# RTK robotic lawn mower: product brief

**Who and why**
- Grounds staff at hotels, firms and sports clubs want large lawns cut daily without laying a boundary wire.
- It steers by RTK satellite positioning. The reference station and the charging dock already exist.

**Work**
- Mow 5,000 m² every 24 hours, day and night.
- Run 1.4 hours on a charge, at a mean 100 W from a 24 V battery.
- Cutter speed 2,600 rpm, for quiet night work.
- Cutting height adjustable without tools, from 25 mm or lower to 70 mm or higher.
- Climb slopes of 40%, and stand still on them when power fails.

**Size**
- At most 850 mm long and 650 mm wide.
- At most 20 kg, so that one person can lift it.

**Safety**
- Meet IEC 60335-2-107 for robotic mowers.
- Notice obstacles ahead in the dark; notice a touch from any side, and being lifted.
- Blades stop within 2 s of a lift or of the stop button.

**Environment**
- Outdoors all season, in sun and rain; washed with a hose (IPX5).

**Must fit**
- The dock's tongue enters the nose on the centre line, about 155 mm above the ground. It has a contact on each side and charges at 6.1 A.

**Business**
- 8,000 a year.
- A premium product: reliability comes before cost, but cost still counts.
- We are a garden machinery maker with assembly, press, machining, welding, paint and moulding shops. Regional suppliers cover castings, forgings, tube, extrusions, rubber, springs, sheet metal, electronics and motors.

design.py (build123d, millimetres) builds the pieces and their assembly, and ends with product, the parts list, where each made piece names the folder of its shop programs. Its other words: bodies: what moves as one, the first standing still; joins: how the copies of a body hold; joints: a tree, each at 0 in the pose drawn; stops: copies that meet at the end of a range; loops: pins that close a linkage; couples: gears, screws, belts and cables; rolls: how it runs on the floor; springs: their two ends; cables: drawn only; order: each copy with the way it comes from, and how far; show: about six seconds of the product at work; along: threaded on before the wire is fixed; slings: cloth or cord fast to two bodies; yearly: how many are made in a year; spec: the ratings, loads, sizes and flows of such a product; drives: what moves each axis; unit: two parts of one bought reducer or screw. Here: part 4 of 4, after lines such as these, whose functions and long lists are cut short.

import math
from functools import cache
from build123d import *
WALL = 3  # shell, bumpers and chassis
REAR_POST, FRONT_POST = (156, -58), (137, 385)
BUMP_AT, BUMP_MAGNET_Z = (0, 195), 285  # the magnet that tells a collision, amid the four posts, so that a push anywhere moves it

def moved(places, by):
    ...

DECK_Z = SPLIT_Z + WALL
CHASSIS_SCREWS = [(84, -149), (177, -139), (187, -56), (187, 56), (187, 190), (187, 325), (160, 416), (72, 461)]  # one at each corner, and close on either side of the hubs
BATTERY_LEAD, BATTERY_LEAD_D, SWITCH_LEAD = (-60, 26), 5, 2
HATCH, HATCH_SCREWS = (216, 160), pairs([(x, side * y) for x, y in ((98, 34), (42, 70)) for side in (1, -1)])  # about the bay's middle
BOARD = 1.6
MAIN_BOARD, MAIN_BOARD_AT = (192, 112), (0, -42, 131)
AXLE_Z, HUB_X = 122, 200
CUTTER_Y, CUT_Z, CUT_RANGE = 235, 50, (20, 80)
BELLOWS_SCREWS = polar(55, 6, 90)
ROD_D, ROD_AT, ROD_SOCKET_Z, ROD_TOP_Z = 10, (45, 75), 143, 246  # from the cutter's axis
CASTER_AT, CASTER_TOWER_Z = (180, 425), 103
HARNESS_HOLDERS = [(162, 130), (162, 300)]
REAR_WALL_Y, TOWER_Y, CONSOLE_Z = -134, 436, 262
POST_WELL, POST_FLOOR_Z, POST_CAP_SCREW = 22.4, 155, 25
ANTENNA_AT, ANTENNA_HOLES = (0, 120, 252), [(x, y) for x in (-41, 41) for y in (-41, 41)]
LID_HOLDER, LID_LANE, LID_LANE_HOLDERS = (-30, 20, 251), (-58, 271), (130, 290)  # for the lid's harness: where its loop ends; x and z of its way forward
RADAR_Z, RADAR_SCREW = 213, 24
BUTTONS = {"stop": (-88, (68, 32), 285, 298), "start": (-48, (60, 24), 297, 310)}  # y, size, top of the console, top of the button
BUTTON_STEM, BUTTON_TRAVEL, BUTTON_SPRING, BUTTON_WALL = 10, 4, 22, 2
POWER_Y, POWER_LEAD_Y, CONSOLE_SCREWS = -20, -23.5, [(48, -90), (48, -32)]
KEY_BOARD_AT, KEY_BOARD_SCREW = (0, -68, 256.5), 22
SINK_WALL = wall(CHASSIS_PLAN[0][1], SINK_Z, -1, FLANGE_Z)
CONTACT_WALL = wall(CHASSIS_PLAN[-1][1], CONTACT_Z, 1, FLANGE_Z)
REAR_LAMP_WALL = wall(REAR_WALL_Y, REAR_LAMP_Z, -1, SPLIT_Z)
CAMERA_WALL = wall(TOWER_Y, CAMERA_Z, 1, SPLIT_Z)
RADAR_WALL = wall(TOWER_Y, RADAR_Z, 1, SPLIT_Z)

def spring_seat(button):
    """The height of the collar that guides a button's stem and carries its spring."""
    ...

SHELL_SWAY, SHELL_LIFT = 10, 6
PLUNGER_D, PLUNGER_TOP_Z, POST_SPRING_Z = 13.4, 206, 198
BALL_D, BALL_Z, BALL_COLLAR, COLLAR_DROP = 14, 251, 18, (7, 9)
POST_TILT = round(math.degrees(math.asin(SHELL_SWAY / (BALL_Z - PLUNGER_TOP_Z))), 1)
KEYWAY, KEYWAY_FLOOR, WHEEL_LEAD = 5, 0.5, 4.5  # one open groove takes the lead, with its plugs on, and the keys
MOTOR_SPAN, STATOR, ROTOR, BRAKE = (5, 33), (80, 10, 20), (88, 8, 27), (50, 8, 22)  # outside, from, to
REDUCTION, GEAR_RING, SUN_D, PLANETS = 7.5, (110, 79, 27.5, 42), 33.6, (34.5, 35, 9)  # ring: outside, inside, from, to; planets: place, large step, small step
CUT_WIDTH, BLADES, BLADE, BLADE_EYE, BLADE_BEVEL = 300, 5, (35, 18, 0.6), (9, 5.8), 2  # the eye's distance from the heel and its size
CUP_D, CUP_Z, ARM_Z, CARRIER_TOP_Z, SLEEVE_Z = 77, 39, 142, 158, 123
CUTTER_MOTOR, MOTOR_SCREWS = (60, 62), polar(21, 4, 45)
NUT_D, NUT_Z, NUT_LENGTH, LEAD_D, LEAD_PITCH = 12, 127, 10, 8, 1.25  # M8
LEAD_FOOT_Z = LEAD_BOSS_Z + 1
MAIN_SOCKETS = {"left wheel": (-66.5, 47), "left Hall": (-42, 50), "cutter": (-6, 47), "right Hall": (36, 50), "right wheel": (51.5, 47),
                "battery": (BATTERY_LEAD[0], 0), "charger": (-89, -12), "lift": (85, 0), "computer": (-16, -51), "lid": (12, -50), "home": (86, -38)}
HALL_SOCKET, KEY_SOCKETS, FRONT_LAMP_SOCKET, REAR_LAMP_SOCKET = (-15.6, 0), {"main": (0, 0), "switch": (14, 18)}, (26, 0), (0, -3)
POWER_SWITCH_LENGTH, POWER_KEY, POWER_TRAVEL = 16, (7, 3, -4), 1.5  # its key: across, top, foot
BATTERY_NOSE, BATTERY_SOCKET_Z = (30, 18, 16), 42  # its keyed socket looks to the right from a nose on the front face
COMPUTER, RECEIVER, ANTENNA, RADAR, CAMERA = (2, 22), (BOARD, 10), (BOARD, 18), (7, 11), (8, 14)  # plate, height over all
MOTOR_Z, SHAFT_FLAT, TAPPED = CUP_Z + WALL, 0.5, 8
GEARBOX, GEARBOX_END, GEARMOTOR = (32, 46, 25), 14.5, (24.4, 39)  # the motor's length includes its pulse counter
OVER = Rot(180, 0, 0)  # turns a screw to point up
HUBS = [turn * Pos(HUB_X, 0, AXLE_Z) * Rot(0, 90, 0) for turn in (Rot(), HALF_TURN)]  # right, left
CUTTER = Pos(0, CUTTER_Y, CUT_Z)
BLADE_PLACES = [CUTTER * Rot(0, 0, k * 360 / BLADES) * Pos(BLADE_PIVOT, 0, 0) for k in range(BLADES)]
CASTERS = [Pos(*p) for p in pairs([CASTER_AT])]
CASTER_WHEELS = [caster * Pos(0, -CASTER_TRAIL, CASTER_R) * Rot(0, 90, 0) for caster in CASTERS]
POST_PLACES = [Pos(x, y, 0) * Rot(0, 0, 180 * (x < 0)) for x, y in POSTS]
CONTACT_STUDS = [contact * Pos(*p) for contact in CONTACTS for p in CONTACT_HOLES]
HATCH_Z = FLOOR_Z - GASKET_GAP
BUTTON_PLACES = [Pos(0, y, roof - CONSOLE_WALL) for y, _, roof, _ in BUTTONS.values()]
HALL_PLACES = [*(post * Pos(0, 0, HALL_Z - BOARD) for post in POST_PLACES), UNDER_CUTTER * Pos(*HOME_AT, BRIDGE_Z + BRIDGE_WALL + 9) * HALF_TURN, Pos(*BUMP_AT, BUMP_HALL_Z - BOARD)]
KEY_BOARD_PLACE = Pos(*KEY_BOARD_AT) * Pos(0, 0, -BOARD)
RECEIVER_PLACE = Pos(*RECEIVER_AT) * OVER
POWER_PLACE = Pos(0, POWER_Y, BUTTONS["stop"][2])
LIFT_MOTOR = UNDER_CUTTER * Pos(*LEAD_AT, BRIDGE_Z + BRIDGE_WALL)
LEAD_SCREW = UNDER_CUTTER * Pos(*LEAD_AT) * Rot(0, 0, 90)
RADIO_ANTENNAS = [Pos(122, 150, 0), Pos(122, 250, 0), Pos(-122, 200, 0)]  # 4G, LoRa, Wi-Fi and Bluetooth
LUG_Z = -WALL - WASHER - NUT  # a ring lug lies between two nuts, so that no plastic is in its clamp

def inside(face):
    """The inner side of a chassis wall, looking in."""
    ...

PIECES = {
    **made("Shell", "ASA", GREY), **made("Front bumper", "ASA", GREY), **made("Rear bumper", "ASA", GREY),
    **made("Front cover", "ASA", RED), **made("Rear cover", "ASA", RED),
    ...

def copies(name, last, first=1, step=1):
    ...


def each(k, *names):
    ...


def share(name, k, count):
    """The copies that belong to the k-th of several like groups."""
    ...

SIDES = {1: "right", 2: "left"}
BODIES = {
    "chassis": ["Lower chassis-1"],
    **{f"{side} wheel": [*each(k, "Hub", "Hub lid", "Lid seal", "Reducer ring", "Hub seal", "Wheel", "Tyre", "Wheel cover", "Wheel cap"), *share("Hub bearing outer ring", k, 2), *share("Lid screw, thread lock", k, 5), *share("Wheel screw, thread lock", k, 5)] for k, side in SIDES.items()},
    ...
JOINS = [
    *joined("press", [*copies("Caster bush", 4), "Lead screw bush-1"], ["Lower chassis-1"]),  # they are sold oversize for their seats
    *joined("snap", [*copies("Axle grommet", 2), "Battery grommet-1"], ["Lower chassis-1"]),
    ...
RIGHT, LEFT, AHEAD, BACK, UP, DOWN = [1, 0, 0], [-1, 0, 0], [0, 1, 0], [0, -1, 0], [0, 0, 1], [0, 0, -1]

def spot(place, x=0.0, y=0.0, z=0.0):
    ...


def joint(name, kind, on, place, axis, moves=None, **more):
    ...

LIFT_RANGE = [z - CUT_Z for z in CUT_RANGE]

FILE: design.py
JOINTS = [
    *(joint(f"{side} wheel", "hinge", "chassis", HUBS[k - 1], LEFT) for k, side in SIDES.items()),
    *(joint(f"{side} rotor", "hinge", "chassis", HUBS[k - 1] * Pos(0, 0, ROTOR[2]), LEFT) for k, side in SIDES.items()),
    joint("lift", "slide", "chassis", CUTTER * Pos(*ROD_AT, ARM_Z), UP, "carrier", range=LIFT_RANGE),
    joint("lead screw", "hinge", "chassis", LEAD_SCREW * Pos(0, 0, LEAD_FOOT_Z), UP),
    joint("cutter", "hinge", "carrier", CUTTER * Pos(0, 0, MOTOR_Z), UP),
    *(joint(f"blade {k + 1}", "hinge", "cutter", place, UP, holds_by="load") for k, place in enumerate(BLADE_PLACES)),  # they swing freely, and the disc's speed flings them out
    joint("protective plate", "hinge", "cutter", CUTTER, UP),
    *(joint(f"{side} caster", "hinge", "chassis", CASTERS[k - 1] * Pos(0, 0, CASTER_TOWER_Z), UP) for k, side in SIDES.items()),
    *(joint(f"{side} caster wheel", "hinge", f"{side} caster", CASTER_WHEELS[k - 1], LEFT) for k, side in SIDES.items()),
    joint("shell lift", "slide", "chassis", POST_PLACES[0] * Pos(0, 0, DECK_Z), UP, "plungers", range=[0, SHELL_LIFT]),
    joint("shell bump", "hinge", "plungers", POST_PLACES[0] * Pos(0, 0, PLUNGER_TOP_Z), LEFT, "post 1", range=[-POST_TILT, POST_TILT], flexes="Post spring-1"),
    *(joint(f"post {k}", "hinge", "plungers", POST_PLACES[k - 1] * Pos(0, 0, PLUNGER_TOP_Z), LEFT, range=[-POST_TILT, POST_TILT], flexes=f"Post spring-{k}") for k in (2, 3, 4)),
    joint("shell", "hinge", "post 1", POST_PLACES[0] * Pos(0, 0, BALL_Z), LEFT, range=[-POST_TILT, POST_TILT]),
    *(joint(f"{name} button", "slide", "chassis", place, DOWN, range=[0, BUTTON_TRAVEL]) for name, place in zip(BUTTONS, BUTTON_PLACES)),
    joint("power switch", "slide", "chassis", POWER_PLACE, DOWN, range=[0, POWER_TRAVEL], holds_by=each(1, "Power switch key", "Power switch")),
]

STOPS = [{"joint": name, "at": at, "between": [f"{a}-1", f"{b}-1"]} for name, at, a, b in (
    ("lift", LIFT_RANGE[0], "Motor carrier", "Lower chassis"), ("lift", LIFT_RANGE[1], "Motor carrier", "Lift bridge"),
    ("shell lift", 0, "Post plunger", "Upper chassis"), ("shell lift", SHELL_LIFT, "Post plunger", "Post cap"),
    ("shell bump", -POST_TILT, "Post ball", "Post cap"), ("shell bump", POST_TILT, "Post ball", "Post cap"),
    ("stop button", 0, "Stop button", "Console"), ("stop button", BUTTON_TRAVEL, "Stop button", "Upper chassis"),
    ("start button", 0, "Start button", "Console"), ("start button", BUTTON_TRAVEL, "Start button", "Upper chassis"))]

SPRINGS = [
    *({"copy": f"Post spring-{k + 1}", "from": ["plungers", spot(p, z=POST_SPRING_Z)], "to": [f"post {k + 1}", spot(p, z=BALL_Z - COLLAR_DROP[1])]} for k, p in enumerate(POST_PLACES)),
    *({"copy": f"Lift spring-{k + 1}", "from": ["plungers", spot(p, z=POST_FLOOR_Z + WALL)], "to": ["chassis", spot(p, z=DECK_Z)]} for k, p in enumerate(POST_PLACES)),
    *({"copy": f"Button spring-{k + 1}", "from": ["chassis", [0, y, spring_seat(name)]], "to": [f"{name} button", [0, y, top - BUTTON_WALL]]} for k, (name, (y, _, _, top)) in enumerate(BUTTONS.items())),
]


def lead(d, corners, finish="black rubber"):
    """A cable along straight legs, bent at each corner. A corner is (x, y, z), with its body after it if that is not the chassis."""
    points, bodies = [Vector(*c[:3]) for c in corners], [c[3] if c[3:] else "chassis" for c in corners]
    legs = [(b - a).normalized() for a, b in zip(points, points[1:])]
    way = [(bodies[0], points[0], legs[0])]
    for body, corner, before, after in zip(bodies[1:], points[1:], legs, legs[1:]):
        reach = CABLE_BEND * d * math.tan(math.radians(before.get_angle(after)) / 2)
        way += [(body, corner - before * reach, before), (body, corner + after * reach, after)]
    return {"d": d, "finish": finish, "through": [[body, *([round(v, 2) for v in vector] for vector in vectors)] for body, *vectors in [*way, (bodies[-1], points[-1], legs[-1])]]}


def plug(name, height):
    """From a socket of the main board up to that height."""
    (x, y, z), = moved([MAIN_SOCKETS[name]], MAIN_BOARD_AT)
    return [(x, y, z + BOARD + 1), (x, y, height)]


def harness(side, column, level):
    """A lane over the axle and through the holders along a wall."""
    x, z = side * (HARNESS_HOLDERS[0][0] + column * 2.4), level * 4.4
    return [(x, 30 - column * 12, 172 + z), (x, 62 + z / 2, 172 + z), (x, 104 + z / 2, 137 + z), (x, 328 + column * 5, 137 + z)]


def forward(name, side, column, level):
    return [*plug(name, 172 + level * 4.4), *harness(side, column, level)]


def hall_plug(k, reach):
    return [spot(HALL_PLACES[k], HALL_SOCKET[0] - out, 0, BOARD + 2) for out in (reach, 0)]


def charge_lead(k, column, dy, finish):
    barrel = [spot(CONTACT_STUDS[2 * k] * Pos(0, 0, LUG_Z) * OVER, x, 0, 2) for x in (34, 17)]
    rise = [(x, y + dy, z) for x, y, z in plug("charger", 167.6 - k * 4)]
    return lead(3, [*rise, *harness(-1, column, -1), (-84, 350 + column * 4, 144), (barrel[0][0], 408, 144), *barrel], finish)


def wheel_lead(k, side):
    """Through the axle's groove to the stator. Its Hall cores end in a plug of their own; each of the two passes a bore of 15."""
    z = AXLE_Z + KEYWAY_FLOOR + WHEEL_LEAD / 2 + 0.15
    return lead(WHEEL_LEAD, [*plug(f"{SIDES[k]} wheel", 158), (side * 104, 0, 158), (side * 104, 0, z), (side * (HUB_X + MOTOR_SPAN[0]), 0, z)])


def battery_lead():
    """Its loop in the bay lets the pack be lowered 150 before it is unplugged."""
    (x, y), low, high = BATTERY_LEAD, HATCH_Z + 7, HATCH_Z + BATTERY_SOCKET_Z
    return lead(BATTERY_LEAD_D, [*plug("battery", 176), (x, y, 176), (x, y, low), (70, y, low), (70, y, high), (BATTERY_NOSE[0] / 2, y, high)])


def bundled(k, corners):
    """The way of the k-th of eleven leads that are tied together."""
    column, row = divmod(k, 3)
    return [(x + (column - 1.5) * BUNDLE, y + (row - 1) * BUNDLE, z + ((column + row) % 4 - 1.5) * BUNDLE) for x, y, z in corners]


def in_lid(k, ahead=None, start=None):
    """From the lid's one plug through the loop that lets the lid be lifted 200, to its holder, and on along the lane to y = ahead."""
    (foot, top), (_, y, z), (x, high) = plug("lid", LOOP_Z), LID_HOLDER, LID_LANE
    lane = [(x, y, z), (x, 62, z), (x, 100, high), (x, ahead - (k % 3 - 1) * BUNDLE, high)] if ahead else [(x - 20 - k, y, z)]
    rise, *way = bundled(k, [top, (LOOP_X, top[1], LOOP_Z), (LOOP_X, y, LOOP_Z), (LOOP_X, y, z), *lane])
    return [*(start or [(*rise[:2], foot[2]), rise]), *way]


def to_receiver(corners, x, y):
    """On at the last corner's height, and up into the receiver."""
    *under, z = spot(RECEIVER_PLACE, x, y, RECEIVER[1])
    return [*corners, (*under, corners[-1][2]), (*under, z)]


def from_antenna(k, y, z):
    return [spot(RADIO_ANTENNAS[k], 0, y, height) for height in (CONSOLE_Z - WALL - 1, z)]


CABLE_BEND, BUNDLE, LOOP_X, LOOP_Z = 3.4, 3, 80, 210  # a bend's radius in diameters; the pitch of tied leads; where the lid's loop lies
CABLES = [  # each but the two charging leads has several cores
    battery_lead(), charge_lead(0, 1, 2.75, "red rubber"), charge_lead(1, -1, -2.75, "black rubber"), wheel_lead(1, 1), wheel_lead(2, -1),
    lead(5, [*plug("cutter", 168), (0, 158, 168), (0, 158, 230), (0, CUTTER_Y, 230, "carrier"), (0, CUTTER_Y, CUT_Z + MOTOR_Z + CUTTER_MOTOR[1], "carrier")]),
    lead(3, [*forward("lift", 1, -1, -1), (100, 345, 136), (0, 402, 172), *(spot(LIFT_MOTOR, 0, GEARBOX[1] - GEARBOX_END + GEARMOTOR[1] + y, GEARBOX[2] / 2) for y in (13.5, 0))]),
    lead(2.5, [*forward("home", 1, 1, 1), (85, 331, 146), *hall_plug(4, 42)], "grey rubber"),
    lead(3, [*plug("computer", 161), spot(inside(SINK_WALL), MAIN_SOCKETS["computer"][0], -10, COMPUTER[1])], "grey rubber"),
    # The lid's harness: keys, rear lamp, four posts, radar, front lamp, bump sensor, receiver, and the camera's lead from the computer
    lead(3, [*in_lid(0), (-82, KEY_BOARD_AT[1], 226), *(spot(KEY_BOARD_PLACE, *KEY_SOCKETS["main"], -z) for z in (30, 1))], "grey rubber"),
    lead(2.5, [*in_lid(1), (-88, -108, 246), *(spot(REAR_LAMP_WALL.location, *REAR_LAMP_SOCKET, -z) for z in (22, 1))]),
    lead(2.5, [*in_lid(2), (-104, REAR_POST[1], 246), (-104, REAR_POST[1], 196), *hall_plug(1, 24)], "grey rubber"),
    lead(2.5, [*in_lid(4), (-84, -6, 240), (104, -6, 240), (104, REAR_POST[1], 196), *hall_plug(0, 24)], "grey rubber"),
    lead(2.5, [*in_lid(3, 388), (-62, 392, 180), *hall_plug(3, 24)], "grey rubber"),
    lead(2.5, [*in_lid(5, 396), (-58, 412, 186), (80, 412, 186), *hall_plug(2, 24)], "grey rubber"),
    lead(3, [*in_lid(7, 392), (-52, 400, RADAR_Z), *(spot(inside(RADAR_WALL), 10, 0, RADAR[1] + z) for z in (22, 0))], "grey rubber"),
    lead(2.5, [*in_lid(8, 384), *(spot(CAMERA_WALL.location, *FRONT_LAMP_SOCKET, -z) for z in (24, 1))]),
    lead(2.5, [*in_lid(9, BUMP_AT[1]), *hall_plug(5, 20)], "grey rubber"),
    lead(3, [*in_lid(10, 262), spot(RECEIVER_PLACE, -23, -32, 6)], "grey rubber"),
    lead(3, [*in_lid(6, 423, [*(spot(inside(SINK_WALL), 36, -20, COMPUTER[1] + z) for z in (0, 14)), (36, -98, LOOP_Z)]), spot(CAMERA_WALL.location * OVER, 8, -8, 11)], "blue rubber"),
    # These stay within the lid
    lead(SWITCH_LEAD, [(0, POWER_LEAD_Y, BUTTONS["stop"][2] - POWER_SWITCH_LENGTH), (0, POWER_LEAD_Y, 236), *(spot(KEY_BOARD_PLACE, *KEY_SOCKETS["switch"], -z) for z in (18, 1))]),
    lead(2, to_receiver([spot(Pos(*ANTENNA_AT), 20, 0, -BOARD - z) for z in (0, 10)], -12, 34)),
    lead(1.2, to_receiver(from_antenna(0, 25, 247), 12, 34)), lead(1.2, to_receiver(from_antenna(1, -28, 247), 12, 0)),
    lead(1.2, to_receiver([*from_antenna(2, 30, 247), (-90, 276, 247), (30, 276, 247)], -12, -34)),
]


def put(names, way=None, travel=0):
    return {"put": [names] if isinstance(names, str) else names, **({"from": way, "travel": travel} if way else {})}


def from_inside(names, way, travel):
    """Lowered into the open chassis, then pushed against its wall."""
    return {**put(names), "path": [[v * travel for v in way], [0, 0, 160]]}


def from_under(names, way, travel):
    return {**put(names), "path": [[v * travel for v in way], [0, 0, -160]]}


def group(name, way, travel, *steps):
    return [{"group": name, "steps": list(steps)}, put(f"@{name}", way, travel)]


def bearing(name, k):
    return each(k, f"{name} bearing inner ring", f"{name} bearing outer ring")


def hub_motor(k, out, back):
    return group(f"{SIDES[k]} hub motor", out, 120,
                 put(f"Wheel axle-{k}"), put(each(k, "Hub motor stator", "Hub motor brake", "Hub motor rotor"), out, 60),
                 put(each(k, "Reducer sun", "Reducer carrier", "Reducer ring"), out, 40),
                 *group(f"{SIDES[k]} hub", out, 70, put(f"Hub-{k}"), put(bearing("Hub", 2 * k), back, 60)),
                 *group(f"{SIDES[k]} lid", back, 100, put(f"Hub lid-{k}"), put(bearing("Hub", 2 * k - 1), out, 20), put(f"Hub seal-{k}", back, 20), put(f"Lid seal-{k}", out, 10)),
                 put(f"Seal sleeve-{k}", back, 90), put(share("Lid screw, thread lock", k, 5), back, 100))


def drive_wheel(k, out):
    return [*group(f"{SIDES[k]} tyred wheel", out, 70, put(f"Wheel-{k}"), {**put(f"Tyre-{k}"), "in_place": "poured"}),  # injected round the wheel
            put(share("Wheel screw, thread lock", k, 5), out, 60), put(f"Wheel cover-{k}", out, 40), put(f"Wheel cap-{k}", out, 20)]


def caster(k):
    wheel = group(f"{SIDES[k]} caster wheel", DOWN, 90, put(f"Caster wheel half-{2 * k - 1}"), put(f"Caster wheel half-{2 * k}", LEFT, 30),
                  put(bearing("Caster", 2 * k - 1), RIGHT, 20), put(bearing("Caster", 2 * k), LEFT, 20))
    return [*group(f"{SIDES[k]} caster", DOWN, 140, put(f"Caster fork-{k}"), put(f"Caster stem-{k}", DOWN, 170), *wheel, put(f"Caster pin-{k}", LEFT, 70), put(f"Pin clip-{k}", DOWN, 50)),
            put(f"Stem clip-{k}", AHEAD, 60)]


def shell_post(k):
    """Built on the bench, where ball and plunger can be held while the spring is screwed on to them."""
    return group(f"post {k}", UP, 170, put(f"Post plunger-{k}"), put(f"Post magnet-{k}", DOWN, 10), put(f"Lift spring-{k}", UP, 60), put(f"Post cap-{k}", UP, 70),
                 *group(f"sprung ball {k}", UP, 60, put(f"Post spring-{k}"), put(f"Post ball-{k}", UP, 20)),
                 *group(f"socket {k}", UP, 20, put(f"Post socket-{k}"), put(f"Lock insert-{k}", UP, 15)))


OFF_WALL, ON_WALL = ([round(way * v, 4) for v in CONTACT_WALL.z_dir] for way in (1, -1))
ORDER = [
    put("Lower chassis-1"),
    put([*copies("Caster bush", 3, 1, 2), "Lead screw bush-1"], UP, 90), put(copies("Caster bush", 4, 2, 2), DOWN, 60),
    put("Axle grommet-1", RIGHT, 30), put("Axle grommet-2", LEFT, 30), put("Battery grommet-1", UP, 90),
    put(copies("Axle block", 2), UP, 100), put(copies("Block screw", 8), UP, 100),
    *(step for k in SIDES for step in group(f"contact {k}", OFF_WALL, 30, put(f"Charging contact-{k}"), put(share("Contact stud", k, 2), OFF_WALL, 80), put(share("Stud seal", k, 2), ON_WALL, 16))),
    *(from_inside(copies(name, count), ON_WALL, 16) for name, count in (("Contact washer", 4), ("Contact nut", 4), ("Ring terminal", 2), ("Terminal nut", 2))),
    put("Sink gasket-1", BACK, 30), put("Heat sink-1", BACK, 30), from_inside("Thermal pad-1", AHEAD, 8), from_inside("Vision computer-1", AHEAD, 8), from_inside(copies("Sink screw", 4), AHEAD, 34),
    *hub_motor(1, RIGHT, LEFT), *hub_motor(2, LEFT, RIGHT), put(copies("Axle clamp", 2), UP, 90), put(copies("Clamp screw, thread lock", 8), UP, 90),
    put(copies("Guide rod", 2), UP, 90), put(copies("Rod sealing washer", 2), DOWN, 80), put(copies("Rod screw", 2), DOWN, 80),
    *group("carrier", UP, 190, put("Motor carrier-1"), put(["Lift nut-1", "Rod bush-2"], DOWN, 110), put(["Home magnet-1", "Rod bush-1"], UP, 15),
           put("Motor seal-1", UP, 130), put(each(1, "Cutter motor", "Cutter motor shaft"), UP, 150), put("Lead screw-1", UP, 100)),
    *group("bridge", UP, 30, put("Lift bridge-1"), put(each(1, "Lift motor", "Lift motor shaft"), UP, 40), put(copies("Lift motor screw", 4), DOWN, 30), put("Hall board-5", UP, 30), put(copies("Home board screw", 2), UP, 30)),
    put(copies("Bridge screw", 2), UP, 40), put("Lead set screw, thread lock-1", AHEAD, 170),
    put("Bellows-1", DOWN, 120), put("Bellows ring-1", DOWN, 120), put(copies("Bellows screw", len(BELLOWS_SCREWS)), DOWN, 120), put("Motor shield-1", DOWN, 50), put(copies("Cutter motor screw, thread lock", 4), DOWN, 60),
    put("Main board-1", UP, 150), put(copies("Main board screw", 6), UP, 150),
    put("Chassis seal-1", UP, 100),
    *group("upper chassis", UP, 150, put("Upper chassis-1"), put(each(1, "Breather", "Lead grommet"), UP, 120),
           put([*each(1, "GNSS antenna", "RTK receiver", "Key board", "Bump board"), *copies("Radio antenna", 3), *copies("Hall board", 4)], DOWN, 140),
           put(copies("Antenna screw", 4) + copies("Receiver screw", 4) + copies("Key board screw", 2) + copies("Hall board screw", 10), DOWN, 140),
           from_under("Radar-1", BACK, 6), put(copies("Radar sealing washer", 2), AHEAD, 50), put(copies("Radar screw", 2), AHEAD, 50),
           *group("camera", AHEAD, 60, put("Front lamp board-1"), put("Camera-1", BACK, 20), put(copies("Camera screw", 2), AHEAD, 20)),
           put("Bezel gasket-1", AHEAD, 50), *group("bezel", AHEAD, 50, put("Camera bezel-1"), put("Light ring-1", AHEAD, 10), put("Camera window-1", AHEAD, 10)),
           from_under(copies("Bezel screw", 2), BACK, 24),
           put(each(1, "Rear lamp board", "Lens gasket"), BACK, 40), put("Rear lens-1", BACK, 40), from_under(copies("Lens screw", 2), AHEAD, 24),
           put(copies("Button spring", 2), UP, 50),
           *(step for k, name in enumerate(("Stop", "Start")) for step in group(f"{name} key", UP, 60, put(f"{name} button-1"), put(f"Button magnet-{k + 1}", DOWN, 10))),
           put("Console-1", UP, 60), put(copies("Console screw", 4), UP, 60), put(each(1, "Power switch", "Power switch key"), UP, 60),
           put(copies("Post seal", 4), UP, 130), *(step for k in range(1, 5) for step in shell_post(k)), put(copies("Post cap screw", 8), UP, 140)),
    put(copies("Chassis screw", 2 * len(CHASSIS_SCREWS)), UP, 150),
    put("Battery pad-1", DOWN, 90), put("Battery-1", DOWN, 90), put("Hatch gasket-1", DOWN, 30), put("Battery hatch-1", DOWN, 30), put(copies("Hatch screw", len(HATCH_SCREWS)), DOWN, 40),
    *caster(1), *caster(2), *drive_wheel(1, RIGHT), *drive_wheel(2, LEFT),
    put("Cutter hub-1", DOWN, 100), put("Cutter set screw, thread lock-1", RIGHT, 270),
    *group("disc", DOWN, 80, put("Cutter disc-1"), put(copies("Blade insert", BLADES), DOWN, 15), put(copies("Blade", BLADES), DOWN, 15), put(copies("Blade screw, thread lock", BLADES), DOWN, 15)),
    put(copies("Disc screw, thread lock", 3), DOWN, 90),
    *group("guard", DOWN, 70, put("Guard hub-1"), put(bearing("Guard", 1), DOWN, 15), put("Protective plate-1", DOWN, 15), put(copies("Plate screw", 3), DOWN, 20)),
    put("Guard washer-1", DOWN, 60), put("Guard screw, thread lock-1", DOWN, 60),
    put(copies("Post boot", 4), UP, 90),
    *group("shell", UP, 280, put("Shell-1"), put("Bump magnet-1", DOWN, 260), put(each(1, "Front cover", "Rear cover"), UP, 120), put(copies("Cover screw", 12), DOWN, 270),
           put("Rear bumper-1", BACK, 220), put("Front bumper-1", AHEAD, 130), put(copies("Bumper screw", 8), DOWN, 200), from_under(copies("Bumper screw", 10, 9), BACK, 20)),
    put(copies("Shell lock", 4), UP, 70),
]

product = {
    "name": "AiConic 6 RTK robotic lawn mower",
    "yearly": 8000,
    "pieces": PIECES,
    "bodies": BODIES,
    "joins": JOINS,
    "joints": JOINTS,
    "stops": STOPS,
    "loops": [{"between": [f"post {k}", "shell"], "at": spot(POST_PLACES[k - 1], z=BALL_Z), "axis": LEFT} for k in (2, 3, 4)],
    "couples": [
        {"follows": "lead screw", "drive": "lift", "ratio": -360 / LEAD_PITCH, "between": ["Lead screw-1", "Lift nut-1"]},
        *({"follows": f"{side} rotor", "drive": f"{side} wheel", "ratio": -REDUCTION, "between": each(k, "Reducer sun", "Reducer ring"), "unit": True} for k, side in SIDES.items()),
    ],
    "springs": SPRINGS,
    "slings": [["Bellows-1", "chassis", "carrier"], *([boot, "chassis", "shell"] for boot in copies("Post boot", 4))],
    "rolls": {"along": AHEAD, "wheels": [*([f"{side} wheel", f"Tyre-{k}"] for k, side in SIDES.items()), *([f"{side} caster wheel", *share("Caster wheel half", k, 2)] for k, side in SIDES.items())]},
    "drives": [
        *({"joint": f"{side} wheel", "by": each(k, "Hub motor stator", "Hub motor rotor"), "rated": 5.5, "peak": 12, "speed": 282, "brake": True} for k, side in SIDES.items()),
        {"joint": "cutter", "by": each(1, "Cutter motor", "Cutter motor shaft"), "rated": 0.3, "peak": 0.63, "speed": 15600},
        {"joint": "lift", "by": each(1, "Lift motor", "Lift motor shaft"), "rated": 100, "peak": 200, "speed": 3},
    ],

    # Rails. The battery gives 24 V (25.2 full), 4 A at work and 15 A fused. The latching power switch turns on the MOSFET that feeds the rest: off, nothing draws.
    # After it, on the main board: 12 V 0.2 A for gates and horn, 5 V 1.5 A, 3.3 V 0.2 A, and 24 V 0.75 A for the computer and the lamps.
    # The charging contacts feed the pack with 6.1 A through diodes, a shunt and a MOSFET, which the controller opens when the pack is full, cold or hot.
    # Each hub motor (2.5 A, 5.5 A peak) has a MOSFET bridge, and one lead for phases, Hall sensors and brake. A DRV8871 lifts both brakes (0.25 A each).
    # The cutter motor (5.1 A, 10.7 A peak) has a bridge of 5 milliohm MOSFETs on a rail of its own, which the controller cuts above 2800 rpm.
    # It brakes into the pack at 10.7 A, measured by its shunt, and stops the disc in 1.5 s.
    # The lift motor (0.4 A, 1.4 A peak) has a DRV8871, and one lead for motor and encoder.
    # Five Hall boards (3.3 V) go to analogue inputs: four tell a lift, one the carrier's top end. The bump board (3.3 V, I2C) tells a collision, and from which side.
    # The key board (5 V) carries start, the power switch and the stop button's two channels, one high and one low. Stop, or any broken core, clears a latch outside the controller:
    # that opens the cutter's rail, shuts the wheels' gates, drops their brakes and holds the lift's inputs down, until start is pressed.
    "cables": CABLES,
    "order": ORDER,
    "show": [
        {"move": {"lift": -28, "start button": BUTTON_TRAVEL}, "seconds": 1.2},
        {"light": True, "move": {"roll": 450, "cutter": 2160, "start button": 0}, "seconds": 2.4, "steady": True},
        {"move": {"shell bump": -10, "cutter": 2520}, "seconds": 0.4},
        {"move": {"roll": 250, "shell bump": 0, "right caster": 150, "left caster": 150, "cutter": 3240}, "seconds": 1.2},
        {"move": {"lift": 28}, "seconds": 1.2},
    ],
    "spec": {"size": [760, 580, 320], "grams": 17700, "volts": 24, "watts": 100, "run_hours": 1.4, "ip": 45, "use": "outdoor, wet", "rpm": 2600},
}
